**Background**

Sheet-metal shops want to laser weld small and medium parts without a person guiding the head. They need a floor-mounted, six-axis, hollow-wrist laser welding arm that carries the head along the seam. The welding head, laser, chiller and control cabinet are separate goods.

**Goals**

- Carry 12 kg at a reach of 1,479 mm, measured from the waist axis to the wrist centre.
- Hold 26 N m about the forearm's roll axis and the wrist's bend axis, and 11 N m about the tool axis.
- Reach at least 230°/s at waist, shoulder and elbow, 400°/s in roll and bend, and 600°/s at the tool.
- Turn at least ±150° at the waist and roll at least ±170° in the forearm.
- Repeat a position within ±0.05 mm.
- Stay where it is when the power fails.
- Keep its axis positions with the mains off, also during upkeep with the arm bolted down.

**Constraints**

- Volume: 500 arms a year.
- Mass: 165 kg.
- Floor plate: four M16 anchors on a 300 mm square, and two 10 mm dowels, 230 mm apart, on the line of the front anchors.
- Welding head: eight M4 screws on a 71 mm circle and one 4 mm pin on the same circle.
- The head's bundle of fibre, water and gas is 36 mm thick. It comes from the floor and must be able to pass through the middle of the tool flange, with at least 50 mm clear.
- The cabinet runs on single-phase 220 V. All its cables plug in at the foot of the arm.
- Protection: IP54, in a welding shop with dust and spatter.
- The maker casts and machines metal. It has no gear grinder, so ground tooth flanks must come from outside.

# The design

**What the arm has to hold**

At 26 N m, a 12 kg head has its centre 26 / (12 × 9.81) = 0.221 m from the bend axis. With the arm stretched level, that centre is 1.53 m from the shoulder, so the head alone asks 12 × 9.81 × 1.53 = 180 N m there. The links raise this to about 520 N m, an estimate still to be tested.

**Design decisions**

1. **Split the reach so that the roll axis stays open behind.** The shoulder stands 170 mm forward and 450 mm up. The upper arm is 570 mm long. The wrist lies 714 mm ahead of the elbow axis and 190 mm above it: 170 + 570 + √(714² + 190²) = 1,479 mm. A forearm in line with the elbow axis would be simpler, but the elbow motor would then block the cables' way into the roll bore.

2. **Iron only in the turret.** The turret is ductile iron. Base, upper arm, elbow, forearm and wrist are A356. In grey iron the base would weigh 32 kg instead of 13 and bring the arm to 176 kg, 7% over. Round the waist reducer its deck is 18 mm thick, where iron would do with 12: that cuts the bending stress to (12 / 18)² = 44%. The shoulder motor gives 545 N m against about 520, and a kilogram at the elbow costs 9.81 × 0.57 = 5.6 N m. About 4.5 kg more there would use up the margin, and iron weighs 2.7 times as much as aluminium.

3. **Take the cables through the waist.** A hollow cycloidal reducer carries the turret, with a fixed steel tube of 64 mm bore inside it. The motor therefore stands 120 mm off the axis and drives through 32 and 88 teeth of module 2, 101:1 in all. The gear pair's 0.08 mm of backlash becomes 0.08 / 88 / 36.75 × 1,479 = 0.04 mm at full reach. The flanks are ground outside. The laser bundle stays outside the arm: 36 mm beside a 40 mm harness needs 76 mm.

4. **Put the shoulder and elbow motors on their axes.** Both use solid cycloidal reducers. A 1 kW shoulder motor would give 3.2 × 101 × 0.85 = 275 N m and need a balancer. A 2 kW motor needs none.

5. **Put the roll motor beside its bore.** On the axis it would close the passage. A 36:56 belt drives a large-bore strain wave reducer, with an acetal tube of 57 mm bore through it.

6. **Lay both wrist motors along the forearm.** Across it, the bend motor and shaft need 100 + 30 = 130 mm, and the bay is less than 110 mm deep. Two 60 mm motors, one above the other, need 120 mm plus walls in a beam 122 mm high. So the bend axis gets 200 W on a 60 mm flange, and the tool axis 100 W on a 40 mm flange, which is enough for its 11 N m.

7. **Make the tool axis's large step last.** A bevel pair of 10 and 83 teeth follows the belt. At 24 N m the belt pulls 24 / 8.3 / 0.0239 = 121 N. With a 1:1 bevel pair it would pull about 1,000 N. The belt's stretch and play also reach the tool divided by 8.3. The flange turns in a thin crossed roller bearing round a 57 mm bore.

8. **Stop a runaway waist with a pin that folds.** The stretched arm holds about 800 J at full speed, by estimate. An 18 mm steel pin under the turret meets a lug in the base at 169.1° and bends before the lug breaks: at 12 to 18 kN, where the lug bears 26 kN. The lug is 28 mm wide, as at 20 mm, enough in iron, the A356 would see (28 / 20)² = 1.96 times the stress. Polyurethane buffers stop shoulder and elbow about 1.5° past their limits, but 3° past the elbow's lower one.

9. **Give the arm's own cables enough free length to twist.** At the waist 980 mm lie free: 168° / 0.98 m = 171° a metre. At the roll axis 1,085 mm take ±190°, or 175° a metre. The loop over the elbow is 630 mm long and needs 565 mm at worst. The cables' maker must still confirm that they stand this twist.

10. **Change the battery from behind.** A lithium battery keeps the encoders' positions with the mains off. The rear plate comes out 130 mm, still wired. A new pack goes onto a second header before the old one comes off.

**Torque by axis**

| Axis | Needed, N m | Motor × ratio × efficiency | Rated, N m, rounded down |
|---|---|---|---|
| Waist | no weight to hold | 6.4 × 101 × 0.80 | 510 |
| Shoulder | about 520 | 6.4 × 101 × 0.85 | 545 |
| Elbow | about 215 | 3.2 × 105 × 0.85 | 280 |
| Roll | under 40 | 1.27 × 77.8 × 0.70, less bearing drag | 62 |
| Bend | about 30 | 0.64 × 80 × 0.71 | 36 |
| Tool | 11 | 0.32 × 55.3 × 0.80 | 14 |

The needs include the links' weight, by estimate. The bend reducer's bearing takes 187 N m of tilt, against the roll drive's peak of 150 N m. The tilt from the head's weight and the other axes' accelerations must still be added.

**Making**

- **Seven castings:** sand cast, which suits cored hollows at 500 a year. They have draft and blended corners, and stock only on machined faces. On turret and wrist body, each axis's seats are bored in one set-up.
- **Round pieces:** turned. On the tool flange, bore, seal lands and bearing seat are cut in one chucking.
- **Plates and brackets:** laser cut, and bent once at most.
- **Gaskets:** die cut from 1 mm NBR and squeezed to 0.8 mm. The motor gasket at the roll axis is 5 mm foam.
- **Reducer and large-motor seats:** a 20° lead-in keeps their O-rings from being cut.
- **Bought:** six servo motors with brakes and absolute encoders, five reducers, two right-angle gearboxes, the bevel pair, bearings, belts, seals, conduit and connectors.

**Assembly and service**

1. Stand the cable tube in the base.
2. Fit stop pin, waist reducer and centre gear to the turret. Lower it and screw it down from beneath.
3. Clip the harness in the base and close the sole.
4. Fit the waist motor, then the shoulder reducer and its motor.
5. Hang the upper arm on the shoulder.
6. Build the wrist on the forearm. The tool drive goes in before the bend drive, then the belts, and only then the tool pulley's outer flange.
7. Join forearm and elbow. Lay the roll belt before the rear plate brings its motor.
8. Fit the elbow's own reducer and motor, screw the elbow to the arm, fit the dress pack, grease, and zero with gauges.

For service, the bend drive comes out before the tool drive. A cover over the roll belt lets its tension be checked.

**Check against the brief**

- **Payload and wrist loads:** to be tested. By estimate every drive's rated torque is enough, but the shoulder has only 5% in hand; before release its load must be summed from all parts, dress pack and laser bundle included. The tilt that the roll and tool bearings take is still to be confirmed with their makers.
- **Reach:** met, 1,479 mm.
- **Speeds:** met by the motors; whether the reducers allow them is still to be asked. They are 265, 255, 270, 450, 450 and 700°/s. The tool motor then runs at 6,456 rpm of 6,500. While the wrist bends at full speed the tool axis can reach only about 650°/s, still above the target.
- **Turning ranges:** ±168° at the waist and ±190° in roll, over the elbow's whole travel. That travel ends at −83.5°, as below it the forearm would have to stay at zero; the brief asks no range there, and the buffer stands 3° past that limit. To be tested with the laser bundle, which hangs outside the arm.
- **Repeatability:** to be tested. The bevel pair alone has 0.02 / 41.5 rad, or 1.7 minutes of arc.
- **Holding without power:** to be tested. Every motor has a brake.
- **Axis positions with the mains off:** to be tested.
- **Mass:** not yet shown. As drawn, the links add up to about 157 kg, 5% under: 176 kg with an iron base, less its 32 kg, plus 13 kg for the one of A356 with its thicker deck and wider stop lug. The stronger neck comes on top: redo the sum with it, and weigh the first arm.
- **Floor and head interfaces:** met. Four 17.5 mm holes for M16 anchors on a 300 mm square, two 10 mm dowel holes 230 mm apart in the front anchors' line; eight M4 holes and a 4 mm pin hole on a 71 mm circle.
- **Passage:** met, 57 mm against at least 50.
- **Supply and plugs:** met, with 220 V motors and all the cabinet's plugs at the rear plate.
- **IP54:** to be tested, and separately with spatter on seals and sleeves.
- **Strength of the elbow's neck:** missed. It sees about 55 MPa at peak torque, where the casting endures about 60. Both are estimates to be tested. A break would drop the forearm, so the neck may see at most 60 / 1.5 = 40 MPa. Even filling its hollow would take off less than a quarter and leave over 55 × 0.75 = 41 MPa, so before release it must grow on the outside, which the model doesn't have. The section that keeps to 40 MPa has still to be worked out, in the room that roll drive, cables and upper arm leave; each kilogram takes at least 5.6 N m of the shoulder's spare 25.

**Weak spots**

- With the elbow near −85°, the forearm would touch the shoulder as it rolls. Only the controller's limit prevents this, as the buffer stands beyond it. This stays open: buffer and limit must move so that the buffer, even squeezed, stops the elbow short of that angle.
- The tool axis turns when the wrist bends, which the controller corrects.
- The motor bay is tight, so motor lengths must be confirmed before the core box is cut.

design.py (build123d, millimetres) builds the pieces and their assembly, and ends with product, the parts list, where each made piece names the folder of its shop programs. Its other words: bodies: what moves as one, the first standing still; joins: how the copies of a body hold; joints: a tree, each at 0 in the pose drawn; couples: gears, screws, belts and cables; cables: drawn only; order: each copy with the way it comes from, and how far; show: about six seconds of the product at work; stands: false if it is held, hung or bolted down; mounted: what a wall, door or bench holds; yearly: how many are made in a year; spec: the ratings, loads, sizes and flows of such a product; drives: what moves each axis; tools: tool points with their payload. Part 1 of 6:

FILE: design.py
"""Six-axis hollow-wrist welding arm: 12 kg payload, 1479 mm reach."""

import math
from functools import cache
from typing import NamedTuple

from build123d import *


# ---------------------------------------------------------------- axes and pose
SHOULDER_X, SHOULDER_Z = 170, 450
ARM_LENGTH = 570
ELBOW_RISE, FOREARM_LENGTH = 190, 714
FLANGE_X = 75
PASSAGE = 57
ARM_LEAN, FOREARM_PITCH, WRIST_BEND = 69, 10.5, 64
DRAFT = 1.2
LEAD_IN = 0.5
RAMP_ANGLE, CASE_RAMP, PILOT_RAMP = 20, 2.5, 1.5  # the lead-in of a bore that an O-ring is pushed into: on a reducer's case, on a motor's pilot
SLIP = 0.04  # a pilot's clearance, taken off the shaft
GRIP, SEAL_GRIP = 0.02, 0.1  # the interference of a hub or a bearing's seat, and of a seal's rubber rim
NOTCH_W, NOTCH_DEPTH = 6, 6  # a gauge key drops into the two notches of a joint when it stands at zero
BUFFER_D, BUFFER_H, BUFFER_SINK = 36, 34, 9  # the buffers of J2 and J3 are met 1.5 degrees past each limit, but 3 past J3's lower one

# ---------------------------------------------------------------- base
FOOT, FOOT_H, FOOT_CORNER, FOOT_RELIEF, FOOT_PAD = 336, 25, 14, 3, 66
ANCHOR_PITCH, FOOT_DOWEL_Y = 300, 115
DRUM_R, DRUM_TOP, DRUM_WALL, DRUM_BLEND = 165, 224, 7.5, 12
BOX_X, BOX_W, BOX_TOP = -268, 200, 177
DECK_UNDER, DECK_TOP, J1_FACE = 132, 144, 150
DECK_RING_R, DECK_RING_UNDER = 76, 126  # outside the carrier's screws the deck is thickened from beneath
WELL_R, J1_STOP_R, J1_STOP_W, J1_STOP_TOP, J1_STOP_BLEND = 152, 110, 28, 166, 8  # the turret's stop pin meets this lug at 169.1 degrees
SOLE_D, SOLE_Z, SOLE_SCREWS = 324, 6, 313
HARNESS_X, HARNESS_Z, HARNESS_D, CLIP_REACH, CLIP_BAND = -100, 66, 40, 34, 2
ZERO_X, ZERO_Z = 159, 216
EARTH_AT = (-151, -123)
J1_DRAIN_AT, GREASE_WAY, GREASE_RING = (-63, 0), 8, (11, 2)  # old grease leaves under the reducer

# ---------------------------------------------------------------- turret
SKIRT_R, SKIRT_Z, SKIRT_TOP = 167, 226, 298
TURRET_WALL = 8
BARREL_R, BARREL_FACE, BARREL_BACK = 114, -84, 25
CHEEK_Y, CHEEK_GAP_R, HORN_TURN = -135, 117, -54
J1_MOTOR_Y, J1_MOTOR_Z, J2_MOTOR_Y = 120, 300, -40
GEAR_MODULE, CENTRE_TEETH, PINION_TEETH, GEAR_BACKLASH = 2, 88, 32, 0.04
GEAR_Z, GEAR_WIDTH, GEAR_BEARING_Z = 246, 16, 268
TUBE_D, TUBE_BORE, TUBE_TOP, NICHE_FLOOR = 70, 64, 290.5, 298.5
USER_HOLE_AT, USER_HOLE_D, USER_LEADS = (-124, -74), 25, [(5, 2), (-5, -2)]
GLAND_X, GLAND_Z, GLAND_Y, GLAND_PLATE = -115, 263, -146, (82, 66)
GLAND_AT, FITTING_AT = (-12, 6), (20, -13)
# The stop pin hangs free for 60 above the lug. A crash folds it at 12 to 18 kN, which takes up the stretched arm's 800 J; the lug bears 26 kN
STOP_PIN_X, STOP_PIN, STOP_PIN_SUNK, STOP_BOSS_D, STOP_SLEEVE = 137.5, (18, 118), 40, 40, (17.6, 24, 28)
TURRET_CLIP_X, J1_ZERO_X, J2_ZERO_TURN = -112, 178, 135
SHOULDER_EYE_Y, ROOF_EYES = -50, [(-96, 96), (-47, -127)]  # three M12 eyes of DIN 580 stand round the folded arm's centre of mass while it is lifted

# ---------------------------------------------------------------- upper arm: Z along it, X to the front
HUB_R, HUB_EDGE, J2_FACE, CLUSTER_Y = 105, -112, -150, -183
TOP_R, TOP_EDGE, J3_FACE, TOP_FLOOR = 82, -80, -96, -118
ARM_INNER, ARM_PARTING, ARM_WALL = -140, -145, 8
ARM_CREST = [(-125, -190), (0, -207), (140, -224), (300, -225), (430, -203), (560, -168), (680, -156)]
ARM_BELLY = [(300, ARM_INNER), (400, -131), (500, -107), (680, -96)]
CLUSTER_TURN, RING_TURN, GREASE_TURN = 26, 12, -42
POCKET_RIM, POCKET_PIPS = 4, [((-3, 70, 6.5), 2), ((0, 0, 4.5), 0.6)]  # a pip's outline and height
HOLDER_Y, HOLDER_RISE, HOLDER_D, HOLDER_W, HOLDER_SCREWS = -231, 42, 100, 38, 76
CONDUIT_START, CONDUIT_SLANT, HOLDER_SPAN, CONDUIT_D, CONDUIT_BORE = (-50, 170), 19, 228, 54, 44
J2_STOP_R, J2_STOP_TURNS, J2_STOP_THRUST = 165, (75, 117.5), (115, 64)  # thrust: the way that the turret's cheek pushes each buffer
J3_STOP_R, J3_STOP_TURNS, J3_BUFFER_Y, J3_ZERO_TURN = 101, (290, 236), -108, 180

# ---------------------------------------------------------------- elbow: origin on J3, X along the forearm
ELBOW_R, ELBOW_FACE, ELBOW_BACK, J3_MOTOR_Y = 80, -56, 30, -10
NECK_SIDE, NECK_EDGE, NECK_BLEND = ELBOW_FACE + 4, 6, 10
NECK_WALL, NECK_WINDOWS = 11, [(108, 22, 15), (168, 42, 11)]  # the neck is a closed box; its core is held through two windows in its back
HAUNCH_R, HAUNCH_TURN, HAUNCH_REAR = 100, 216, 168  # the neck's side sweeps into the J4 case behind the conduit's holder
CASE_R, CASE_FRONT, RING_R, RING_FRONT = 88, 225, 86, 245
CASE_REAR, J4_SEAT, J4_WALL, J4_WALL_BLEND, J4_FACE = 150, 190, 17, 5, 236
ROOT_X, ROOT_FLANGE_D = 260, 156
LOBE_R, J4_MOTOR_TURN, J4_BELT_X = 48, -45, 157
LOBE_POCKET_R, LOBE_POCKET_OUT, LOBE_POCKET_SPREAD, LOBE_WALL = 22, 111, 6, 14
LUG_AT, UPPER_LUG_AT, UPPER_LUG_Y = (124, 36), (184, 247), -77
J3_LUG_TURNS, J3_LUG_R, J3_LUG_Y = (33.5, 42.5), 14, -100
J4_LAND_D, J4_HOUSING_FLANGE, J4_ZERO_TURN = 130, 4, 45
NECK_CLIP_AT, NECK_CLIP_TURN = (200, 44), 45
ELBOW_HOLDER_AT, ELBOW_HOLDER_SLANT = (238, -130, 112), 42

# ---------------------------------------------------------------- forearm: origin on J5
ROOT = ROOT_X - FOREARM_LENGTH
BEAM_PARTING, WEB_Y, BAY_Y, BAY_H = -60, -29, -33, 46
PULLEY_BAY, PULLEY_BAY_Y = (60, 98), -70  # the cored wall stands 5 from the drive pulleys and their belts
# x, outer face, its half height, shoulder, half height
BEAM_ROWS = [(ROOT - 3, -77, 33, -66, 57), (-410, -85, 37, -67, 60), (-362, -93, 38, -71, 61), (-314, -102, 39, -77, 61), (-266, -110, 40, -85, 60), (-218, -119, 41, -95, 59),
             (-172, -128, 41, -106, 58), (-128, -134, 40, -118, 54), (-82, -124, 34, -113, 45), (-58, -117, 33, -106, 44), (-35, -112, 32, -101, 43)]
ROOT_SIDE = 62
BEAM_INSIDE = [(-322, 90, 0), (-296, 32, 30), (-250, 4, 90), (-146, -18, 5), (-132, -18, 3), (-120, -42, 30)]
SEAM_AT, SEAM_SLANT, COVER_LENGTH, COVER_WALL = (-443, -61), 9, 288, 4
COVER_SCREWS, COVER_LAND = [(62, 51.5), (170, 51), (274, 50.5)], 3.5
COVER_FLUTES, RECESS_D, JACK_AT = [(8.8, 34, 24.3), (9.7, 37, 26.5)], 8.5, (24, -51)  # a flute's height at its screw, and where it runs out
STEP_BOSS_X, STEP_BOSS_AT = -116, (-35, -44)
TIP_Y, TIP_SEAT, TIP_SLANT, TIP_COVER = -59, -106, 15, (107, 95, 30)
TIP_SCREWS = [(46, 24), (26, 41)]
J5_FACE, J5_SHELF, TIP_FLOOR, J5_CORE_R, J5_BACK = -53, -67, -76, 33.5, -81
DRIVER_BOSS_X, DRIVER_AT, DRIVER_WALL = -102, (-43, 0), 16  # a straight driver reaches the J4 output screw in the motor bay through this plugged hole
WRIST_SLEEVE_D, WRIST_CLIP_REACH, WRIST_CLIP_AT, WRIST_CLIP_Y = 20, 20, (-225, -10), -21
GROMMET_AT, GROMMET_D, WRIST_LEADS = (ROOT + 42, 24), 32, [(-6, 5, 8), (5, 6, 6), (6, -5, 8), (-5, -6, 6)]
DRIVE_SKEW, DRIVE_OFFSETS = -2.5, (-32, 19)  # the J5 drive lies under the J6 drive, both askew so that the larger motor clears the cover's bevel
J5_BELT_Y, J6_BELT_Y, SLIDE_SCREWS, SLIDE_TRAVEL, CLAMP_SCREW = -81.7, -89.4, [(28, -1), (28, -13)], 1.5, -35
MOTOR_ROOM, WELL_Y, WELL_WALL = 1.5, -24.5, 4  # the J5 motor lies in a well in the web

# ---------------------------------------------------------------- wrist: origin on J5, X along J6
NOSE, NOSE_R, NOSE_X, CAP_X, CAP_SCREWS = 104, 12, 56, 70, 84
WRIST_R, WRIST_REAR, WRIST_ROOM, WRIST_FACE, WRIST_FLOOR = 53, -32, 90, -58, -47
SEAL_BOSS_R, SEAL_BOSS_X = 45, -44  # it walls the rear seal's seat
J6_BEARING_X, FLANGE_D, TOOL_PCD, FLANGE_TUBE = 36, 85, 71, 63
BEVEL_MODULE, BEVEL_TEETH, BEVEL_PINION_TEETH, BEVEL_FACE, BEVEL_SHIFT = 1, 83, 10, 8, 0.45  # the large step follows the belt, and so divides its pull, stretch and play
BEVEL_BACKLASH = 0.02  # of the lapped pair as shimmed: 1.7 minutes of arc at the flange
SHAFT_D, JOURNAL_D, SHAFT_END, PINION_BEARING_Y, NEEDLE_Y = 10, 12, -99.1, -50, -74.5
QUILL_D, QUILL_FLANGE_D, QUILL_FLANGE_Y, QUILL_END, QUILL_SCREWS, SHIM = 20, 42, -60.5, -88.5, 34, 0.5
TOOL_DOWEL_TURN, J6_ZERO_R = 60, 53  # no eighth of a turn brings a tool's pin over a counterbore; a two-pin gauge ties this hole to the cap's at zero
SIDE_COVER_D, SIDE_OPENING, SIDE_COVER_Y = 82, 62, 53

# ---------------------------------------------------------------- belts (HTD 5M) and sheet
BELT_PITCH, BELT_W, BELT_BACK, BELT_CORD = 5, 9, 1.7, 0.57
GROOVE_R, GROOVE_DEPTH, GROOVE_FLARE, GROOVE_TIP = 1.52, 2.16, 6, 0.48  # the HTD 5M groove, cut close to the belt's tooth of R 1.49
WRIST_BELT_W, BELT_PLAY, PULLEY_FLANGE = 6, 0.4, 0.8
J4_PULLEYS, J5_PULLEYS, J6_PULLEYS = (36, 56), (24, 24), (18, 30)
J4_BELT, J5_BELT, J6_BELT = 430, 540, 540
SLIM, THIN, SHEET, THICK, PLATE, GASKET, GASKET_GAP = 1.52, 2.28, 3.04, 4.76, 6.35, 1, 0.8
BOARD, BOARD_HOLES, BOARD_AT, STANDOFF = (70, 40, 1.6), (62, 32), (-24, 44), 10
ENCODER_HEADERS, PACK_HEADERS = [(10 * k - 25, 10) for k in range(6)], [(23, -4), (23, -12)]  # a new pack goes on the free header before the old one comes off

COARSE = {3: 0.5, 4: 0.7, 5: 0.8, 6: 1, 8: 1.25, 10: 1.5, 12: 1.75, 16: 2}
CLEARANCE = {3: 3.4, 4: 4.5, 5: 5.5, 6: 6.6, 8: 9, 10: 11, 12: 13.5, 16: 17.5}
CAP_HEADS = {3: (5.5, 2.5), 4: (7, 3), 5: (8.5, 4), 6: (10, 5), 8: (13, 6), 10: (16, 8), 12: (18, 10), 16: (24, 14)}


# ================================================================ sketch and feature helpers
def sin(a):
    return math.sin(math.radians(a))


def cos(a):
    return math.cos(math.radians(a))


def tan(a):
    return math.tan(math.radians(a))


def polar(r, a, about=(0, 0)):
    return about[0] + r * cos(a), about[1] + r * sin(a)


def ring(pcd, count, start=0, about=(0, 0)):
    return [polar(pcd / 2, start + 360 * k / count, about) for k in range(count)]


def corners(w, h, about=(0, 0)):
    return [(about[0] + i * w / 2, about[1] + j * h / 2) for i, j in ((1, -1), (1, 1), (-1, 1), (-1, -1))]


def top(z):
    return Plane.XY.offset(z)


def under(z):
    return Plane((0, 0, z), (1, 0, 0), (0, 0, -1))


def near(y, x=0, z=0):
    """A face that looks toward -Y; its sketch axes are X and Z."""
    return Plane((x, y, z), (1, 0, 0), (0, -1, 0))


def far(y, x=0, z=0):
    """A face that looks toward +Y; its sketch axes are X and -Z."""
    return Plane((x, y, z), (1, 0, 0), (0, 1, 0))


def front(x, y=0, z=0):
    """A face that looks toward +X; its sketch axes are Y and Z."""
    return Plane((x, y, z), (0, 1, 0), (1, 0, 0))


def rear(x, y=0, z=0):
    """A face that looks toward -X; its sketch axes are Y and -Z."""
    return Plane((x, y, z), (0, 1, 0), (-1, 0, 0))


def flipped(spots):
    return [(u, -v, *rest) for u, v, *rest in spots]


def oblong(w, h, r, about=(0, 0)):
    return [(u, v, r) for u, v in corners(w - 2 * r, h - 2 * r, about)]


def between(u0, u1, v0, v1, r):
    return oblong(u1 - u0, v1 - v0, r, ((u0 + u1) / 2, (v0 + v1) / 2))


def around(circles, inset=0):
    """The outline that wraps circles (u, v, r), anticlockwise; a negative r is a hollow curve, 0 a corner."""
    circles = [(u, v, r - inset) for u, v, r in circles]
    if len(circles) == 1:
        return Wire.make_circle(circles[0][2], Plane((*circles[0][:2], 0)))
    runs = []
    for (u0, v0, r0), (u1, v1, r1) in zip(circles, circles[1:] + circles[:1]):
        out = math.degrees(math.atan2(v1 - v0, u1 - u0) - math.acos((r0 - r1) / math.hypot(u1 - u0, v1 - v0)))
        runs.append((polar(r0, out, (u0, v0)), polar(r1, out, (u1, v1)), out))
    edges = []
    for (u, v, r), (_, arrive, a), (leave, end, b) in zip(circles, runs[-1:] + runs, runs):
        if r:
            sweep = (b - a) % 360 if r > 0 else -((a - b) % 360)
            edges.append(Edge.make_three_point_arc(arrive, polar(r, a + sweep / 2, (u, v)), leave))
        edges.append(Edge.make_line(leave, end))
    return Wire(edges)


def rounded(points):
    """Circles for around(), from the corners (u, v, radius) of an anticlockwise polygon."""
    circles = []
    for a, (u, v, r), b in zip(points[-1:] + points, points, points[1:] + points[:1]):
        into, out = Vector(u - a[0], v - a[1]).normalized(), Vector(b[0] - u, b[1] - v).normalized()
        turn = into.cross(out).Z
        centre = Vector(u, v) + (out - into) * (r / abs(turn))
        circles.append((centre.X, centre.Y, math.copysign(r, turn)))
    return circles


def sketch(plane, circles, inset=0):
    return plane * Face(around(circles, inset))


def prism(plane, circles, z0, z1, inset=0):
    return Solid.extrude(sketch(plane.offset(z0), circles, inset), plane.z_dir * (z1 - z0))


def stepped(plane, circles, levels):
    """A loft of one outline through levels (height, inset)."""
    return Solid.make_loft([plane.offset(z) * around(circles, inset) for z, inset in levels], ruled=True)


def drafted(plane, circles, z0, z1, angle=DRAFT):
    """An outline on the parting plane, drawn to z0 and z1 with draft."""
    return stepped(plane, circles, [(z, abs(z) * tan(angle)) for z in ((z0, 0, z1) if z0 * z1 < 0 else (z0, z1))])


def rod(plane, d, z0, z1, at=(0, 0)):
    return Solid.make_cylinder(d / 2, z1 - z0, Plane(plane.from_local_coords((*at, z0)), plane.x_dir, plane.z_dir))


def half_section(points):
    """The section (radius, z[, chamfer]) of a round piece, for a revolve about Z."""
    path = []
    for a, p, b in zip(points[-1:] + points, points, points[1:] + points[:1]):
        here = Vector(p[0], 0, p[1])
        path += [here + (Vector(q[0], 0, q[1]) - here).normalized() * p[2] for q in (a, b)] if len(p) > 2 else [here]
    return Face(Wire.make_polygon(path))


def turned(plane, points, at=(0, 0)):
    return Solid.revolve(half_section(points), 360, Axis.Z).moved(plane.location * Pos(*at))


def blend_end(solid, way, radius):
    """Rounds the rim of the face that lies furthest along way."""
    return solid.fillet(radius, max(solid.faces(), key=lambda f: f.center().dot(Vector(way))).edges())


class Holes(NamedTuple):
    """Holes into a face. kind: drill, ream or tap; sink: a counterbore (d, depth), whose floor is flat or a drill's point;
    above: how far metal stands over the face."""
    face: Plane
    spots: list
    d: float
    depth: float
    kind: str = "drill"
    through: bool = True
    sink: tuple = None
    above: float = 0
    pitch: float = None
    point: bool = False

    @property
    def floor(self):
        return self.sink[1] + self.point * (self.sink[0] - self.d) / 2 * tan(31) if self.sink else 0

    @property
    def lead(self):
        return self.pitch or COARSE[self.d]

    @property
    def core(self):
        return round(self.d - self.lead + 1e-6, 1)

    def cutters(self):
        r, end = self.d / 2, -self.depth - 0.5 * self.through
        wall = [(r, self.above + 0.2), (r, end)]
        if self.sink:
            wall[:1] = [(self.sink[0] / 2, self.above + 0.2), (self.sink[0] / 2, -self.sink[1]), (r, -self.floor)]
        if self.kind == "tap" and not self.through:
            wall += [(self.core / 2, end), (self.core / 2, end - 2 * self.lead)]
        return [turned(self.face, [(0, wall[0][1]), *wall, (0, wall[-1][1])], at) for at in self.spots]

    def places(self, lift=0):
        return [self.face.location * Pos(u, v, lift - self.floor) for u, v in self.spots]

    def threads(self):
        ends = [[list(self.face.from_local_coords((*at, z))) for z in (0, -self.depth)] for at in self.spots]
        return [{"male": False, "d": self.d, "pitch": self.lead, "from": a, "to": b} for a, b in ends]


def tapped(face, spots, m, depth, through=False, **more):
    return Holes(face, spots, m, depth, "tap", through, **more)


def cleared(face, spots, m, depth, **more):
    return Holes(face, spots, CLEARANCE[m], depth, **more)


def reamed(face, spots, d, depth, through=False):
    return Holes(face, spots, d, depth, "ream", through)


class Seat(NamedTuple):
    """A stepped bore into a face: steps (d, depth, fits); those that fit have a lead-in. ramp: the length of the mouth's, if an O-ring passes it."""
    face: Plane
    steps: list
    at: tuple = (0, 0)
    above: float = 0
    ramp: float = 0

    def cutters(self):
        wall, start = [], 0
        for d, depth, fits in self.steps:
            flare, length = (self.ramp * tan(RAMP_ANGLE), self.ramp) if self.ramp and not start else (LEAD_IN, LEAD_IN)
            wall += [(d / 2 + flare, -start), (d / 2, -start - length)] if fits else [(d / 2, -start)]
            wall.append((d / 2, -depth))
            start = depth
        return [turned(self.face, [(0, self.above + 0.2), (wall[0][0], self.above + 0.2), *wall[not self.steps[0][2]:], (0, -start)], self.at)]


class Flat(NamedTuple):
    """A machined face: all that stands on it within the outline goes. walled: the cutter must keep inside the outline."""
    face: Plane
    outline: list
    above: float = 8
    walled: bool = False

    def cutters(self):
        return [prism(self.face, self.outline, 0, self.above)]


class Groove(NamedTuple):
    """A groove in a face for an O-ring (bore, cord), which it squeezes by 24%."""
    face: Plane
    size: tuple
    width: float

    @property
    def depth(self):
        return round(0.76 * self.size[1], 2)

    @property
    def radii(self):
        middle = sum(self.size) / 2
        return middle - self.width / 2, middle + self.width / 2

    def cutters(self):
        inner, outer = self.radii
        return [turned(self.face, [(inner, 0.2), (outer, 0.2), (outer, -self.depth), (inner, -self.depth)])]

    def place(self):
        return self.face.offset(-self.depth / 2).location


def notch(face, r, turn, depth=NOTCH_DEPTH):
    """A zero notch in the rim of a face, from the radius r outward."""
    return Flat(face.offset(-depth), [(*polar(r + out, turn), NOTCH_W / 2) for out in (NOTCH_W / 2, 12)], depth + 4, True)


def machine(*features):
    """Cuts the features out of the part being built."""
    add([cutter for feature in features for cutter in feature.cutters()], mode=Mode.SUBTRACT, clean=False)


SHOULDER = Pos(SHOULDER_X, 0, SHOULDER_Z)
ARM = SHOULDER * Rot(0, -ARM_LEAN, 0)
ELBOW = ARM * Pos(0, 0, ARM_LENGTH) * Rot(0, ARM_LEAN - FOREARM_PITCH, 0)
FOREARM = ELBOW * Pos(FOREARM_LENGTH, 0, ELBOW_RISE)
WRIST = FOREARM * Rot(0, WRIST_BEND, 0)


# ================================================================ catalogue sizes of the drives
class Servo(NamedTuple):
    side: float
    pilot: float
    pcd: float
    screw: int
    flange: float
    shaft: float
    reach: float
    spigot: float
    collar: float
    key: tuple
    body: float
    brake: float
    encoder: float
    plugs: tuple


SERVO_130 = Servo(130, 110, 145, 8, 12, 22, 55, 6, 10, (8, 3), 118, 34, 28, (23, 12))
SERVO_80 = Servo(80, 70, 90, 6, 8, 19, 35, 5, 9, (6, 2.5), 98, 36, 26, (23, 12))
SERVO_60 = Servo(60, 50, 70, 4, 7, 14, 30, 3, 4, (5, 2), 72, 30, 24, (12, 12))
SERVO_60_SHORT = Servo(60, 50, 70, 4, 7, 11, 30, 3, 4, (4, 1.5), 54, 22, 24, ("power", "signal"))
SERVO_40 = Servo(40, 30, 46, 3, 5, 8, 25, 2.5, 4, (3, 1.2), 72, 26, 16, ("power", "signal"))
WRIST_SERVOS = J5_SERVO, J6_SERVO = SERVO_60_SHORT, SERVO_40


class Reducer(NamedTuple):
    """Depths are measured back from the output face."""
    ratio: float
    output: float
    case: float
    case_ends: tuple
    flange: float
    flange_ends: tuple
    length: float
    bore: float
    spots: list
    screw: int


J1_REDUCER = Reducer(36.75, 160, 199, (6, 68), 250, (30, 50), 72, 73, ring(233, 14), 10)
J2_REDUCER = Reducer(101, 160, 190, (6, 80), 222, (51, 66), 84, 44, ring(204, 16, RING_TURN), 8)
J3_REDUCER = Reducer(105, 118, 136, (5, 60), 159, (28, 40), 64, 34, ring(147, 16, 11.25), 6)
J5_REDUCER = Reducer(80, 64, 72, (9, 25.5), 90, (9, 14), 25.5, 21, ring(81, 12, 15), 3)
J1_OUTPUT, J3_OUTPUT, J5_OUTPUT = ring(126, 9), ring(92, 9, 10), ring(50, 8, 22.5)
J1_DOWEL, J2_DOWEL, J3_DOWEL = [polar(63, 20)], [polar(60, CLUSTER_TURN + 180)], [polar(46, 30)]
J2_CASE_DOWEL = [polar(102, RING_TURN - 33.75)]
J1_CASE_DOWEL, J3_CASE_DOWEL, J4_CASE_DOWEL, J5_CASE_DOWEL = [polar(116.5, 90)], [polar(73.5, 270)], [polar(72, 180)], [polar(40.5, 0)]
J4_DOWEL, J5_DOWEL = [polar(48, 270)], [polar(25, 90)]
J2_SMALL = [p for a in (-21, -9, 9, 21) for p in ring(140, 3, CLUSTER_TURN + a)]
J2_LARGE = [p for a in (-10, 10) for p in ring(108, 3, CLUSTER_TURN + a)]
J4_CASE_D, J4_OUTPUT_D, J4_BORE, J4_HUB, J4_RATIO = 160, 124, 64, 70, 50
J4_CASE, ROOT_SCREWS = ring(144, 8, 22.5), ring(96, 12, 15)
J4_OUTPUT = [polar(43, a) for a in (0, 60, 120, 180, 270, 300)]  # one screw stands out of step, so that its driver passes the J5 motor's well
J5_HUB, GEARBOX, GEARBOX_NECK, GEARBOX_FEET, J6_GEARBOX_RATIO = 25, 40, 30, 26, 4
GEARBOX_ADAPTERS, ADAPTER_FLANGE = {J5_SERVO: 30, J6_SERVO: 0}, 8  # a motor that is wider than the gearbox sits on an adapter of this length
GEAR_SCREWS, GEAR_REGISTER = ring(108, 6), 124
GEAR_BEARING, J4_BEARING, J5_BEARING, J6_BEARING = (80, 100, 10), (J4_HUB, 90, 10), (J5_HUB, 37, 7), (80, 96, 8)
PINION_BEARING, NEEDLE_BEARING = (JOURNAL_D, 28, 8), (JOURNAL_D, 16, 10)
J1_SEAL, J4_SEAL, NOSE_SEAL, REAR_SEAL = (TUBE_D, 85, 8), (J4_LAND_D, 150, 8), (FLANGE_D, 95, 6), (FLANGE_TUBE, 75, 7)
QUILL_SEAL, SHAFT_SEAL = (QUILL_D, 26, 4), (JOURNAL_D, NEEDLE_BEARING[1], 3)


def pulley_r(teeth):
    return teeth * BELT_PITCH / math.tau - BELT_CORD


def centre_distance(teeth, length):
    straight = length - sum(teeth) * BELT_PITCH / 2
    return (straight + math.sqrt(straight ** 2 - 2 * ((teeth[1] - teeth[0]) * BELT_PITCH / math.pi) ** 2)) / 4


def along_drive(circles, about=(0, 0)):
    """Places given along and across a wrist drive, in the forearm's X and Z."""
    return [(*polar(v, DRIVE_SKEW + 90, polar(u, DRIVE_SKEW, about)), *r) for u, v, *r in circles]


J4_SPAN, J5_SPAN, J6_SPAN = centre_distance(J4_PULLEYS, J4_BELT), centre_distance(J5_PULLEYS, J5_BELT), centre_distance(J6_PULLEYS, J6_BELT)
J4_MOTOR_AT = polar(J4_SPAN, J4_MOTOR_TURN)
GEARBOXES_AT = J5_GEARBOX_AT, J6_GEARBOX_AT = along_drive([(-math.sqrt(span ** 2 - v ** 2), v) for span, v in zip((J5_SPAN, J6_SPAN), DRIVE_OFFSETS)])
DRIVES_X, DRIVES_Z = (sum(pair) / 2 for pair in zip(*GEARBOXES_AT))

# ================================================================ base
BOX_FACE = rear(BOX_X, z=(BOX_TOP + FOOT_RELIEF) / 2)
BOX_SCREWS = [(y, z) for y in (-84, 0, 84) for z in (-76, 76)]
POST_SPOTS, POST_Z = [(HARNESS_X, side * CLIP_REACH) for side in (1, -1)], HARNESS_Z + HARNESS_D / 2 + CLIP_BAND  # for the harness clip and the bonding lead
BASE_CUTS = {
    "sole": Flat(under(0), oblong(FOOT + 80, FOOT + 80, 5)),
    "sole cover seat": Seat(under(0), [(SOLE_D + 2, SOLE_Z, False)]),
    "sole screw holes": tapped(under(SOLE_Z), ring(SOLE_SCREWS, 8, 22.5), 4, 9),
    "post holes": tapped(under(POST_Z - 2), flipped(POST_SPOTS), 6, 15, sink=(24, 2)),
    "anchor holes": cleared(top(FOOT_H), corners(ANCHOR_PITCH, ANCHOR_PITCH), 16, FOOT_H, sink=(28, 1.5)),
    "foot dowel holes": reamed(top(FOOT_H), [(ANCHOR_PITCH / 2, y) for y in (-FOOT_DOWEL_Y, FOOT_DOWEL_Y)], 10, FOOT_H, True),
    "earth stud": tapped(top(FOOT_H), [EARTH_AT], 6, 14, sink=(24, 0.5)),
    "rim": Flat(top(DRUM_TOP), [(0, 0, DRUM_R + 40)]),
    "carrier seat": Seat(top(J1_FACE + 4), [(J1_REDUCER.output, 4, True), (82, 7, True), (TUBE_BORE, J1_FACE + 5 - DECK_UNDER, False)]),
    "carrier dowel hole": reamed(top(J1_FACE), J1_DOWEL, 8, 10),
    "carrier screw holes": cleared(under(DECK_UNDER), flipped(J1_OUTPUT), 12, J1_FACE - DECK_UNDER, sink=(21, 1.5)),
    "drain fitting hole": tapped(under(DECK_UNDER), [J1_DRAIN_AT], 12, 12, sink=(21, 1.5), pitch=1),
    "drain way": Holes(top(J1_FACE), [J1_DRAIN_AT], GREASE_WAY, 6),
    "drain seal seat": Seat(top(J1_FACE), [(GREASE_RING[0] + 2 * GREASE_RING[1], 1.5, False)], J1_DRAIN_AT),
    "box face": Flat(BOX_FACE, oblong(BOX_W + 80, BOX_TOP + 80, 5)),
    "box screw holes": tapped(BOX_FACE, BOX_SCREWS, 5, 10),
    "zero flat": Flat(front(ZERO_X, z=ZERO_Z), between(-40, 40, -16, 16, 0)),
    "zero screw holes": tapped(front(ZERO_X, z=ZERO_Z), [(-7, 0), (7, 0)], 3, 7, True),
}


@cache
def base_casting():
    """The outer form, with its machining stock."""
    half, cut = FOOT / 2, FOOT / 2 - FOOT_CORNER
    foot = rounded([(i * a, j * b, 5) for i, j in ((1, -1), (1, 1), (-1, 1), (-1, -1)) for a, b in (((cut, half), (half, cut)) if i * j < 0 else ((half, cut), (cut, half)))])
    parting, rim_r = top(FOOT_RELIEF), DRUM_R - (DRUM_TOP - FOOT_H) * tan(1)
    with BuildPart() as base:
        with BuildSketch(Plane.XZ) as drum:
            with BuildLine():
                Polyline((0, FOOT_H - 5), (DRUM_R + 80, FOOT_H - 5), (DRUM_R + 80, FOOT_H), (DRUM_R, FOOT_H), (rim_r, DRUM_TOP + 3), (WELL_R + 1.5, DRUM_TOP + 3),
                         (WELL_R, DECK_TOP), (94, DECK_TOP), (90, J1_FACE + 4), (0, J1_FACE + 4), close=True)
            make_face()
            fillet(drum.vertices().sort_by_distance((DRUM_R, FOOT_H, 0))[0], DRUM_BLEND)
            fillet(drum.vertices().sort_by_distance((WELL_R, DECK_TOP, 0))[0], J1_STOP_BLEND + 2)
        revolve(axis=Axis.Z)
        lug = drafted(top(DECK_TOP - 2), between(-WELL_R - 9, -J1_STOP_R, -J1_STOP_W / 2 - 0.5, J1_STOP_W / 2 + 0.5, 4), 0, J1_STOP_TOP - DECK_TOP + 2, 1)
        add(blend_end(lug, (0, 0, 1), 3))
        fillet(base.edges(Select.NEW), J1_STOP_BLEND)
        add(rod(top(0), 2 * DRUM_R + 160, FOOT_RELIEF, FOOT_H - 5))
        add(drafted(parting, foot, 0, 60).fuse(rod(top(0), 2 * DRUM_R, FOOT_H + 20, DRUM_TOP + 9)), mode=Mode.INTERSECT)
        pads = [drafted(parting, oblong(FOOT_PAD + 20, FOOT_PAD + 20, 10, at), -FOOT_RELIEF - 3, 0, 10) for at in corners(FOOT - FOOT_PAD + 20, FOOT - FOOT_PAD + 20)]
        add([pad & drafted(parting, foot, -FOOT_RELIEF - 3, 0, 1) for pad in pads])
        box = rounded([(BOX_X - 6, BOX_W / 2 + 2, 6), (BOX_X - 6, -BOX_W / 2 - 2, 6), (-165, -BOX_W / 2 - 2, 20), (-115, -BOX_W / 2 - 17, 6), (-115, BOX_W / 2 + 17, 6), (-165, BOX_W / 2 + 2, 20)])
        box = drafted(parting, box, 0, BOX_TOP - FOOT_RELIEF, 1)
        add(box.fillet(5, box.faces().sort_by(Axis.Z)[-1].edges()).cut(rod(top(0), 2 * WELL_R + 10, DECK_UNDER, DRUM_TOP)))
    return base.part


@cache
def base_room():
    """The cored hollow under the deck and in the box."""
    r = DRUM_R - DRUM_WALL
    with BuildPart() as room:
        revolve(half_section([(0, -8), (r - 9, -8), (r - 9, FOOT_H - 8), (r, FOOT_H, 3), (r - 2, DECK_RING_UNDER, 6), (DECK_RING_R + 4, DECK_RING_UNDER), (DECK_RING_R, DECK_UNDER), (TUBE_BORE / 2 - 3, DECK_UNDER), (TUBE_BORE / 2 - 3, J1_FACE + 8), (0, J1_FACE + 8)]), Axis.Z)
        add([drafted(under(DECK_UNDER + 1), [(*at, 11.5)], 0, DECK_UNDER + 3 - POST_Z, 2) for at in POST_SPOTS], mode=Mode.SUBTRACT)
        add(prism(BOX_FACE, oblong(BOX_W - 16, BOX_TOP - 20, 8), -124, -14).cut(rod(top(0), 2 * DRUM_R, 0, DRUM_TOP)))
        add(prism(BOX_FACE, oblong(BOX_W - 50, BOX_TOP - 42, 10), -20, 12))
        add(prism(BOX_FACE, between(-70, 70, -34, 66, 12), -150, -90))
    return room.part


def make_base():
    with BuildPart() as base:
        add(base_casting())
        add(base_room(), mode=Mode.SUBTRACT)
        machine(*BASE_CUTS.values())
    return base.part


# ================================================================ turret
J1_FLANGE_Z = J1_FACE + J1_REDUCER.flange_ends[1]
J2_SEAT_FACE, J2_MOTOR_FACE = near(BARREL_FACE, SHOULDER_X, SHOULDER_Z), far(J2_MOTOR_Y, SHOULDER_X, SHOULDER_Z)
GLAND_FACE = near(GLAND_Y, GLAND_X, GLAND_Z)
GLAND_SCREWS = corners(GLAND_PLATE[0] - 12, GLAND_PLATE[1] - 12)
COLUMN = [(SHOULDER_X, SHOULDER_Z, BARREL_R), (-56, 356, 34), (-76, 280, 20), (-30, 252, 16), (150, 254, 22)]
CHEEK = {-72: [(242, 380, 13), (50, 384, 16), (-8, 280, 16), (20, 254, 16), (146, 256, 22)], CHEEK_Y: [(232, 378, 11), (58, 380, 13), (2, 280, 13), (24, 259, 13), (138, 264, 22)]}
WINDOW = [(146, 296, 20), (113, 300, 20)]
SCOOP, SCOOP_R = [(179, -108, 266), (205, -108, 306)], 9.5
J1_MOTOR_SPOTS, J2_WEB, J2_CORE_R = ring(SERVO_130.pcd, 4, 45, (0, J1_MOTOR_Y)), 21, 44
TURRET_CUTS = {
    "J1 flange face": Flat(under(J1_FLANGE_Z), [(0, 0, 190)]),
    "J1 case seat": Seat(under(J1_FLANGE_Z), [(J1_REDUCER.case, 22, True)], ramp=CASE_RAMP),
    "gear bearing seat": Seat(under(GEAR_BEARING_Z), [(100, 10, True), (92, 12, False), (85, 20, True), (TUBE_D + 2, 40, False)]),
    "J1 case screw holes": tapped(under(J1_FLANGE_Z), flipped(J1_REDUCER.spots), 10, 18),
    "J1 case dowel hole": reamed(under(J1_FLANGE_Z), flipped(J1_CASE_DOWEL), 6, 10),
    "stop pin hole": reamed(under(SKIRT_Z), [(STOP_PIN_X, 0)], STOP_PIN[0], STOP_PIN_SUNK),
    "J1 zero hole": reamed(under(SKIRT_Z + 1), [(J1_ZERO_X, 0)], 6, 10),  # it takes the pin of a gauge that forks over the zero block
    "J1 motor face": Flat(top(J1_MOTOR_Z), between(-82, 82, J1_MOTOR_Y - 68, J1_MOTOR_Y + 85, 10), walled=True),
    "J1 motor seat": Seat(top(J1_MOTOR_Z), [(SERVO_130.pilot, 8, True), (80, 20, False)], (0, J1_MOTOR_Y), ramp=PILOT_RAMP),
    "J1 motor outer holes": tapped(top(J1_MOTOR_Z), J1_MOTOR_SPOTS[:2], 8, 15),
    "J1 motor inner holes": tapped(top(J1_MOTOR_Z), J1_MOTOR_SPOTS[2:], 8, 15, True),
    "user cable hole": Holes(top(SKIRT_TOP), [USER_HOLE_AT], USER_HOLE_D, 20, above=2),
    "J1 grease hole": tapped(top(SKIRT_TOP), [(-84, 38)], 10, 13, True, sink=(18, 2.5), pitch=1),
    "J1 vent hole": tapped(top(SKIRT_TOP), [(83, 45)], 10, 13, True, sink=(18, 2.5), pitch=1),
    "clip pad": Flat(top(SKIRT_TOP - 1.5), between(TURRET_CLIP_X - 13, TURRET_CLIP_X + 13, -14, CLIP_REACH + 13, 8), 4, True),
    "clip screw hole": tapped(top(SKIRT_TOP - 1.5), [(TURRET_CLIP_X, CLIP_REACH)], 6, 12, True),
    "roof eye holes": tapped(top(SKIRT_TOP), ROOF_EYES, 12, 25, sink=(30, 3.5)),
    "shoulder eye hole": tapped(top(SHOULDER_Z + BARREL_R), [(SHOULDER_X, SHOULDER_EYE_Y)], 12, 24, sink=(30, 2.5)),
    "J2 flange face": Flat(J2_SEAT_FACE, [(0, 0, CHEEK_GAP_R - 2)], walled=True),
    "J2 case seat": Seat(J2_SEAT_FACE, [(J2_REDUCER.case, 16, True)], ramp=CASE_RAMP),
    "J2 case screw holes": tapped(J2_SEAT_FACE, J2_REDUCER.spots, 8, 17),
    "J2 case dowel hole": reamed(J2_SEAT_FACE, J2_CASE_DOWEL, 6, 10),
    "J2 zero notch": notch(J2_SEAT_FACE, BARREL_R - 6, J2_ZERO_TURN),
    "gland face": Flat(GLAND_FACE, between(-70, GLAND_PLATE[0] / 2 + 3, -60, 60, 10), walled=True),
    "gland screw holes": tapped(GLAND_FACE, GLAND_SCREWS, 4, 9),
    "J2 motor face": Flat(J2_MOTOR_FACE, [(0, 0, 92)], walled=True),
    "J2 motor seat": Seat(J2_MOTOR_FACE, [(SERVO_130.pilot, J2_WEB, True)], ramp=PILOT_RAMP),
    "J2 motor screw holes": tapped(J2_MOTOR_FACE, ring(SERVO_130.pcd, 4, 45), 8, 15),
    "J2 vent hole": tapped(J2_MOTOR_FACE, [(0, -74.5)], 10, J2_WEB, True, pitch=1),
}


def turret_drum():
    roof = drafted(near(0), between(-200, 200, 150, SKIRT_TOP, 10), -200, 200, 1)
    return turned(top(0), [(0, SKIRT_Z), (SKIRT_R - 4, SKIRT_Z), (SKIRT_R, SKIRT_Z + 2), (SKIRT_R, SKIRT_TOP - 8), (SKIRT_R - 8, SKIRT_TOP + 2), (0, SKIRT_TOP + 2)]) & roof


def turret_cheek(inset=0):
    ends = [near(y + inset * (y == CHEEK_Y)) * around(outline, inset) for y, outline in CHEEK.items()]
    return Solid.make_loft(ends, ruled=True)

@cache
def turret_casting():
    """The outer form, with its machining stock."""
    shoulder = near(0, SHOULDER_X, SHOULDER_Z)
    with BuildPart() as turret:
        add(blend_end(drafted(near(0), COLUMN, -BARREL_BACK, 3 - BARREL_FACE), (0, 1, 0), 11))
        cheek = blend_end(turret_cheek(), (0, -1, 0), 9)
        horn = stepped(shoulder, [(*polar(CHEEK_GAP_R + 8, HORN_TURN), 22)], [(50, 1), (150, -1.5)])
        add(cheek.cut(stepped(shoulder, [(0, 0, CHEEK_GAP_R)], [(50, 1), (150, -1.5)]), horn))
        add(turret_drum())
        add(rod(top(0), J1_REDUCER.flange + 1, J1_FLANGE_Z - 3, SKIRT_Z + 1))
        add(drafted(near(0), rounded([(140, SKIRT_Z + 1, 4), (190, SKIRT_Z + 1, 3), (203, 330, 4), (140, 330, 4)]), -14, 14))
        add(drafted(near(0), between(-72, 72, 272, J1_MOTOR_Z + 6, 9), -J1_MOTOR_Y - 67, 0, 1))
        add(drafted(near(0), oblong(GLAND_PLATE[0] + 7, GLAND_PLATE[1] + 5, 7, (GLAND_X, GLAND_Z + 1)), 0, 3 - GLAND_Y, 1))
        add(turned(shoulder, [(0, J2_WEB - J2_MOTOR_Y), (80, J2_WEB - J2_MOTOR_Y), (84, 66), (90, 68), (92, 90), (0, 90)]), mode=Mode.SUBTRACT)
    return turret.part


@cache
def turret_room():
    """The cored hollows: gear case, skirt, column, cheek and motor well."""
    wall, shoulder = TURRET_WALL, near(0, SHOULDER_X, SHOULDER_Z)
    roof = SKIRT_TOP - 13
    with BuildPart() as skirt:
        revolve(half_section([(131, SKIRT_Z - 2), (SKIRT_R - wall, SKIRT_Z - 2), (SKIRT_R - wall, roof, 5), (108, roof, 5), (108, SKIRT_Z + 10, 4), (131, SKIRT_Z + 6)]), Axis.Z)
        ribs = [prism(Plane.XY.rotated((0, 0, a)), between(100, 170, -4, 4, 1), SKIRT_Z + 3, roof + 1) for a in (0, 45, 135, 180, 270, 315)]
        add([*ribs, prism(top(0), between(-62, 62, 85, 180, 10), roof - 12, roof + 1), rod(top(0), 96, SKIRT_Z + 1, roof + 1, (0, J1_MOTOR_Y))], mode=Mode.SUBTRACT)
        add([rod(GLAND_FACE, 11, -16, 0, at) for at in GLAND_SCREWS], mode=Mode.SUBTRACT)
        add([rod(top(0), STOP_BOSS_D, SKIRT_Z - 3, SKIRT_Z + STOP_PIN_SUNK + 10, (STOP_PIN_X, 0)), *(rod(top(0), 26, roof - 20, roof + 1, at) for at in ROOF_EYES)], mode=Mode.SUBTRACT)
    with BuildPart() as column:
        add(prism(near(0), COLUMN, wall - BARREL_BACK, -BARREL_FACE - wall + 2, wall + 1))
        add(turret_cheek(6).cut(rod(shoulder, 2 * CHEEK_GAP_R + 16, 0, 160)))
        add(prism(near(0), [(x, z, SCOOP_R + 6) for x, _, z in SCOOP], 92, 140), mode=Mode.SUBTRACT)
        add([rod(shoulder, 2 * BARREL_R - 8, -40, 100), rod(top(0), 2 * SKIRT_R + 1, SKIRT_Z, SKIRT_TOP + 0.5)], mode=Mode.SUBTRACT)
    with BuildPart() as room:
        add(column.part.solids().sort_by(SortBy.VOLUME)[-1])
        add(prism(near(0), WINDOW, 100, 140).cut(rod(top(0), 2 * SKIRT_R + 1, SKIRT_Z, SKIRT_TOP + 0.5)))
        add(prism(near(0), between(-104, 46, NICHE_FLOOR, 372, 6), -50, 44))  # harness niche
        revolve(half_section([(0, J1_FLANGE_Z - 6), (96.5, J1_FLANGE_Z - 6), (96.5, J1_FLANGE_Z + 20), (100, J1_FLANGE_Z + 24), (100, roof, 5), (59, roof, 3), (59, GEAR_BEARING_Z),
                              (32, GEAR_BEARING_Z), (32, SKIRT_TOP + 10), (0, SKIRT_TOP + 10)]), Axis.Z)
        add(rod(top(0), 75, SKIRT_Z + 6, roof - 1, (0, J1_MOTOR_Y)))
        add(skirt.part)
        add(prism(GLAND_FACE, oblong(GLAND_PLATE[0] - 12, GLAND_PLATE[1] - 12, 17), -62, 6).cut(rod(top(0), 230, 200, 300)))
        add(turned(shoulder, [(0, 64), (J2_CORE_R, 64), (J2_CORE_R, 37), (94, 37), (100, 31), (102, -BARREL_BACK - 5), (0, -BARREL_BACK - 5)]))
    return room.part


def cheek_scoop():
    a, b = Vector(SCOOP[0]), Vector(SCOOP[1])
    with BuildPart() as scoop:
        with BuildSketch(Plane.XZ):
            with Locations((0, (b - a).length / 2)):
                SlotCenterToCenter((b - a).length, 2 * SCOOP_R, rotation=90)
            split(bisect_by=Plane.YZ)
        revolve(axis=Axis.Z)
    return scoop.part.moved(Plane(a, z_dir=b - a).location)


def make_turret():
    with BuildPart() as turret:
        add(turret_casting())
        add([turret_room(), cheek_scoop()], mode=Mode.SUBTRACT)
        machine(*TURRET_CUTS.values())
    return turret.part


# ================================================================ upper arm
ARM_OUTLINE = [(0, 0, HUB_R), (317, 222, -260), (0, 470, 84), (0, ARM_LENGTH, TOP_R), (-366, 400, -300), (-10, 115, 110)]
POCKET, POCKET_FLOOR = [(0, 0, 85), (-22, 104, 33)], CLUSTER_Y + 3
HOLDER_PLACES = [Plane((x, HOLDER_Y, z), (cos(CONDUIT_SLANT), 0, -sin(CONDUIT_SLANT)), (0, -1, 0)) for x, z in (polar(s, 90 - CONDUIT_SLANT, CONDUIT_START) for s in (0, HOLDER_SPAN))]
HOLDER_SPOTS = [(-HOLDER_SCREWS / 2, 0), (HOLDER_SCREWS / 2, 0)]
GREASE_AT = polar(54, GREASE_TURN)
J2_BUFFERS, J3_BUFFERS = [polar(J2_STOP_R, a) for a in J2_STOP_TURNS], [polar(J3_STOP_R, a, (0, ARM_LENGTH)) for a in J3_STOP_TURNS]
ARM_CUTS = {
    "J2 skirt edge": Flat(far(HUB_EDGE), [(0, 0, HUB_R + 30)]),
    "J2 output seat": Seat(far(HUB_EDGE), [(J2_REDUCER.case + 4, HUB_EDGE - J2_FACE - 4, False), (J2_REDUCER.output, HUB_EDGE - J2_FACE, True)]),
    "J2 dowel hole": reamed(far(J2_FACE), flipped(J2_DOWEL), 8, 10),
    "J3 skirt edge": Flat(far(TOP_EDGE, z=ARM_LENGTH), [(0, 0, TOP_R + 30)]),
    "J3 output seat": Seat(far(TOP_EDGE, z=ARM_LENGTH), [(J3_REDUCER.case + 4, TOP_EDGE - J3_FACE - 4, False), (J3_REDUCER.output, TOP_EDGE - J3_FACE, True)]),
    "J3 dowel hole": reamed(far(J3_FACE, z=ARM_LENGTH), flipped(J3_DOWEL), 8, 10),
    "J2 zero notch": notch(far(HUB_EDGE), HUB_R - 4.5, -J2_ZERO_TURN),
    "J3 zero notch": notch(far(TOP_EDGE, z=ARM_LENGTH), TOP_R - 7, -J3_ZERO_TURN),
    "J2 buffer holes": tapped(far(ARM_INNER), flipped(J2_BUFFERS), 8, 18, sink=(BUFFER_D + 0.5, 1), above=BUFFER_H),
    "J3 buffer holes": tapped(far(J3_BUFFER_Y + 1), flipped(J3_BUFFERS), 8, 18, sink=(BUFFER_D + 0.5, 1), above=BUFFER_H),
    "J2 seal groove": Groove(far(J2_FACE), (79, 2.5), 3.175),
    "J3 seal groove": Groove(far(J3_FACE, z=ARM_LENGTH), (65, 2.5), 3.175),
    "grease seal seat": Seat(far(J2_FACE), [(GREASE_RING[0] + 2 * GREASE_RING[1], 1.5, False)], *flipped([GREASE_AT])),
    "cluster pads": Flat(near(CLUSTER_Y), [(0, 0, 83)], walled=True),
    "M8 cluster holes": cleared(near(CLUSTER_Y), J2_SMALL, 8, J2_FACE - CLUSTER_Y),
    "M10 cluster holes": cleared(near(CLUSTER_Y), J2_LARGE, 10, J2_FACE - CLUSTER_Y),
    "J2 grease hole": tapped(near(CLUSTER_Y), [GREASE_AT], 10, J2_FACE - CLUSTER_Y, True, pitch=1),
    "J3 screw holes": cleared(near(TOP_FLOOR - 2, z=ARM_LENGTH), J3_OUTPUT, 10, J3_FACE - TOP_FLOOR + 2, sink=(19, 2)),
    "J3 grease hole": tapped(near(TOP_FLOOR - 2, z=ARM_LENGTH), [(0, 0)], 10, 17, True, sink=(18, 2), pitch=1),
    **{f"{name} holder pads": Flat(place, oblong(170, 110, 5)) for name, place in zip(("lower", "upper"), HOLDER_PLACES)},
    **{f"{name} holder holes": tapped(place, HOLDER_SPOTS, 6, 13) for name, place in zip(("lower", "upper"), HOLDER_PLACES)},
}


def arm_bow(wall=0):
    """All that lies between the arm's curved outer and inner faces."""
    crest = Edge.make_spline([Vector(-200, y + wall, z) for z, y in ARM_CREST])
    belly = Edge.make_spline([Vector(-200, y - wall, z) for z, y in ARM_BELLY], [Vector(0, 0, 1), Vector(0, 0, 1)])
    heel = [belly.start_point(), (-200, ARM_INNER - wall, ARM_CREST[0][0]), crest.start_point()]
    rim = Wire([crest, Edge.make_line(crest.end_point(), belly.end_point()), belly, *Wire.make_polygon(heel, close=False).edges()])
    return Solid.extrude(Face(rim), (400, 0, 0))


@cache
def arm_casting():
    """The outer form, with its machining stock."""
    with BuildPart() as arm:
        add(drafted(near(ARM_PARTING), ARM_OUTLINE, -70, 95, 1.5))
        add(arm_bow(), mode=Mode.INTERSECT)
        fillet(max(arm.faces(), key=lambda f: -f.normal_at().Y * f.area).edges(), 7)
        add(stepped(near(POCKET_FLOOR), POCKET, [(0, 2), (2, 0), (50, -7)]), mode=Mode.SUBTRACT)
        fillet(arm.edges(Select.NEW), POCKET_RIM)
        for turn in (CLUSTER_TURN + 120 * k for k in range(3)):
            pad = [(*polar(r, turn + a), size) for r, a, size in ((73, -24, 7), (42, 0, 40), (73, 24, 7), (50, 19, 7), (14, 0, -30), (50, -19, 7))]
            add(drafted(near(POCKET_FLOOR + 1), pad, 0, 7, 8))
        add([drafted(near(POCKET_FLOOR + 1), [outline], 0, height + 1, 8) for outline, height in (((*GREASE_AT, 11), 6), *POCKET_PIPS)])
        add(turned(far(0), [(0, ARM_INNER - 1), (HUB_R - 0.4, ARM_INNER - 1), (HUB_R - 1.2, HUB_EDGE + 3), (0, HUB_EDGE + 3)]))
        add(turned(far(0, z=ARM_LENGTH), [(0, -118), (TOP_R - 1.6, -118), (TOP_R - 2.7, TOP_EDGE + 3), (0, TOP_EDGE + 3)]))
        add(turned(far(0, z=ARM_LENGTH), [(0, J3_FACE - 8), (24, J3_FACE - 8), (28, J3_FACE + 3), (54, J3_FACE + 3), (56, J3_FACE + 7), (66, J3_FACE + 7), (67, TOP_EDGE + 4), (0, TOP_EDGE + 4)]), mode=Mode.SUBTRACT)
        add(turned(far(0), [(0, J2_FACE - 16), (29, J2_FACE - 16), (36, J2_FACE + 3), (76, J2_FACE + 3), (77, J2_FACE + 7), (93, J2_FACE + 7), (94.5, HUB_EDGE + 6), (0, HUB_EDGE + 6)]), mode=Mode.SUBTRACT)
        for at, thrust in zip(J2_BUFFERS, J2_STOP_THRUST):  # lugs that back the buffers
            add(drafted(far(ARM_INNER - 1), flipped([(*polar(20, thrust, at), 13), (*polar(42, thrust, at), 8)]), 0, BUFFER_H - 4, 2))
        add([drafted(far(ARM_PARTING), flipped([(*at, BUFFER_D / 2 + 2.5)]), 0, J3_BUFFER_Y + 3 - ARM_PARTING, 1.5) for at in J3_BUFFERS])
        add(drafted(far(J3_BUFFER_Y - 13), flipped([(*polar(J3_STOP_R + 2, a, (0, ARM_LENGTH)), 9) for a in (J3_STOP_TURNS[0] - 8, J3_STOP_TURNS[1] + 8)]), 0, BUFFER_H + 4, 2))
        add([drafted(place.offset(-rise), [(*at, 9.5 + rise * tan(2))], 0, rise + 3, 2)
             for place, rise in zip(HOLDER_PLACES, (12, 34)) for at in HOLDER_SPOTS])
    return arm.part


@cache
def arm_room():
    """The cored hollows: the shank, its window into the hub's pocket, and the elbow's pocket."""
    wall = ARM_WALL
    with BuildPart() as hollow:
        add(prism(near(0), ARM_OUTLINE, 90, 240, wall + 1))
        add(arm_bow(wall), mode=Mode.INTERSECT)
        add([prism(near(0), POCKET, -POCKET_FLOOR - 8, 250, -15), rod(near(0), 2 * HUB_R + 2, 80, 250), rod(near(0, z=ARM_LENGTH), 2 * TOP_R - 12, 80, 250)], mode=Mode.SUBTRACT)
        add([rod(place, 20, -24, 0, at) for place in HOLDER_PLACES for at in HOLDER_SPOTS], mode=Mode.SUBTRACT)
        add([rod(far(y), 20, -25, 0, at) for y, spots in ((ARM_INNER, J2_BUFFERS), (J3_BUFFER_Y, J3_BUFFERS)) for at in flipped(spots)], mode=Mode.SUBTRACT)
    with BuildPart() as room:
        add(hollow.part.solids().sort_by(SortBy.VOLUME)[-1])
        add(prism(top(0), between(-52, 8, -210, -160, 18), 108, 170))
        add(stepped(near(TOP_FLOOR - 2, z=ARM_LENGTH), [(0, 0, 62)], [(0, 3), (3, 0), (75, -5)]))
        add(prism(top(0), between(-28, 28, -166, -130, 14), ARM_LENGTH - 100, ARM_LENGTH - 40))
    return room.part


def make_upper_arm():
    with BuildPart() as arm:
        add(arm_casting())
        add(arm_room(), mode=Mode.SUBTRACT)
        machine(*ARM_CUTS.values())
    return arm.part


# ================================================================ elbow housing
CASE_OUTLINE = [(0, 0, CASE_R), (*J4_MOTOR_AT, LOBE_R)]
CASE_BACK, RING_FACE = rear(CASE_REAR, z=ELBOW_RISE), front(RING_FRONT, z=ELBOW_RISE)
CASE_EDGE, CASE_FLANK = 5.5, math.degrees(math.acos((CASE_R - LOBE_R) / J4_SPAN))  # a screw's distance from the rim, and the way that a straight flank looks from the belt's line
CASE_SCREWS = [*(polar(CASE_R - CASE_EDGE, a) for a in (45, 90, 135, 180, 225)), *(polar(LOBE_R - CASE_EDGE, J4_MOTOR_TURN + a, J4_MOTOR_AT) for a in (-25, 25)),
               *(polar((CASE_R + LOBE_R) / 2 - CASE_EDGE, J4_MOTOR_TURN + a, polar(J4_SPAN / 2, J4_MOTOR_TURN)) for a in (-CASE_FLANK, CASE_FLANK))]
NECK = [(0, 0, ELBOW_R), (196, 60, 36), (210, 150, 22), (182, 150, 22), (138, 94, -22)]
NECK_ROOM = [(83, -24, 8), (188, 56, 26), (202, 140, 12), (186, 140, 12), (139, 94, -40), (65, 57, 8), (0, 0, -77)]
HAUNCH_AT = polar(CASE_R + HAUNCH_R - 0.5, HAUNCH_TURN)
LOBE_POCKET = [(*polar(LOBE_POCKET_OUT, J4_MOTOR_TURN + a), LOBE_POCKET_R) for a in (-LOBE_POCKET_SPREAD, LOBE_POCKET_SPREAD)]
J3_WEB, J3_CORE_R, J4_CORE_R = 17, 24, 63
BRACKET_SCREWS, HARNESS_SCREWS = [(172, 56), (190, 40)], [(45, -96), (75, -96)]
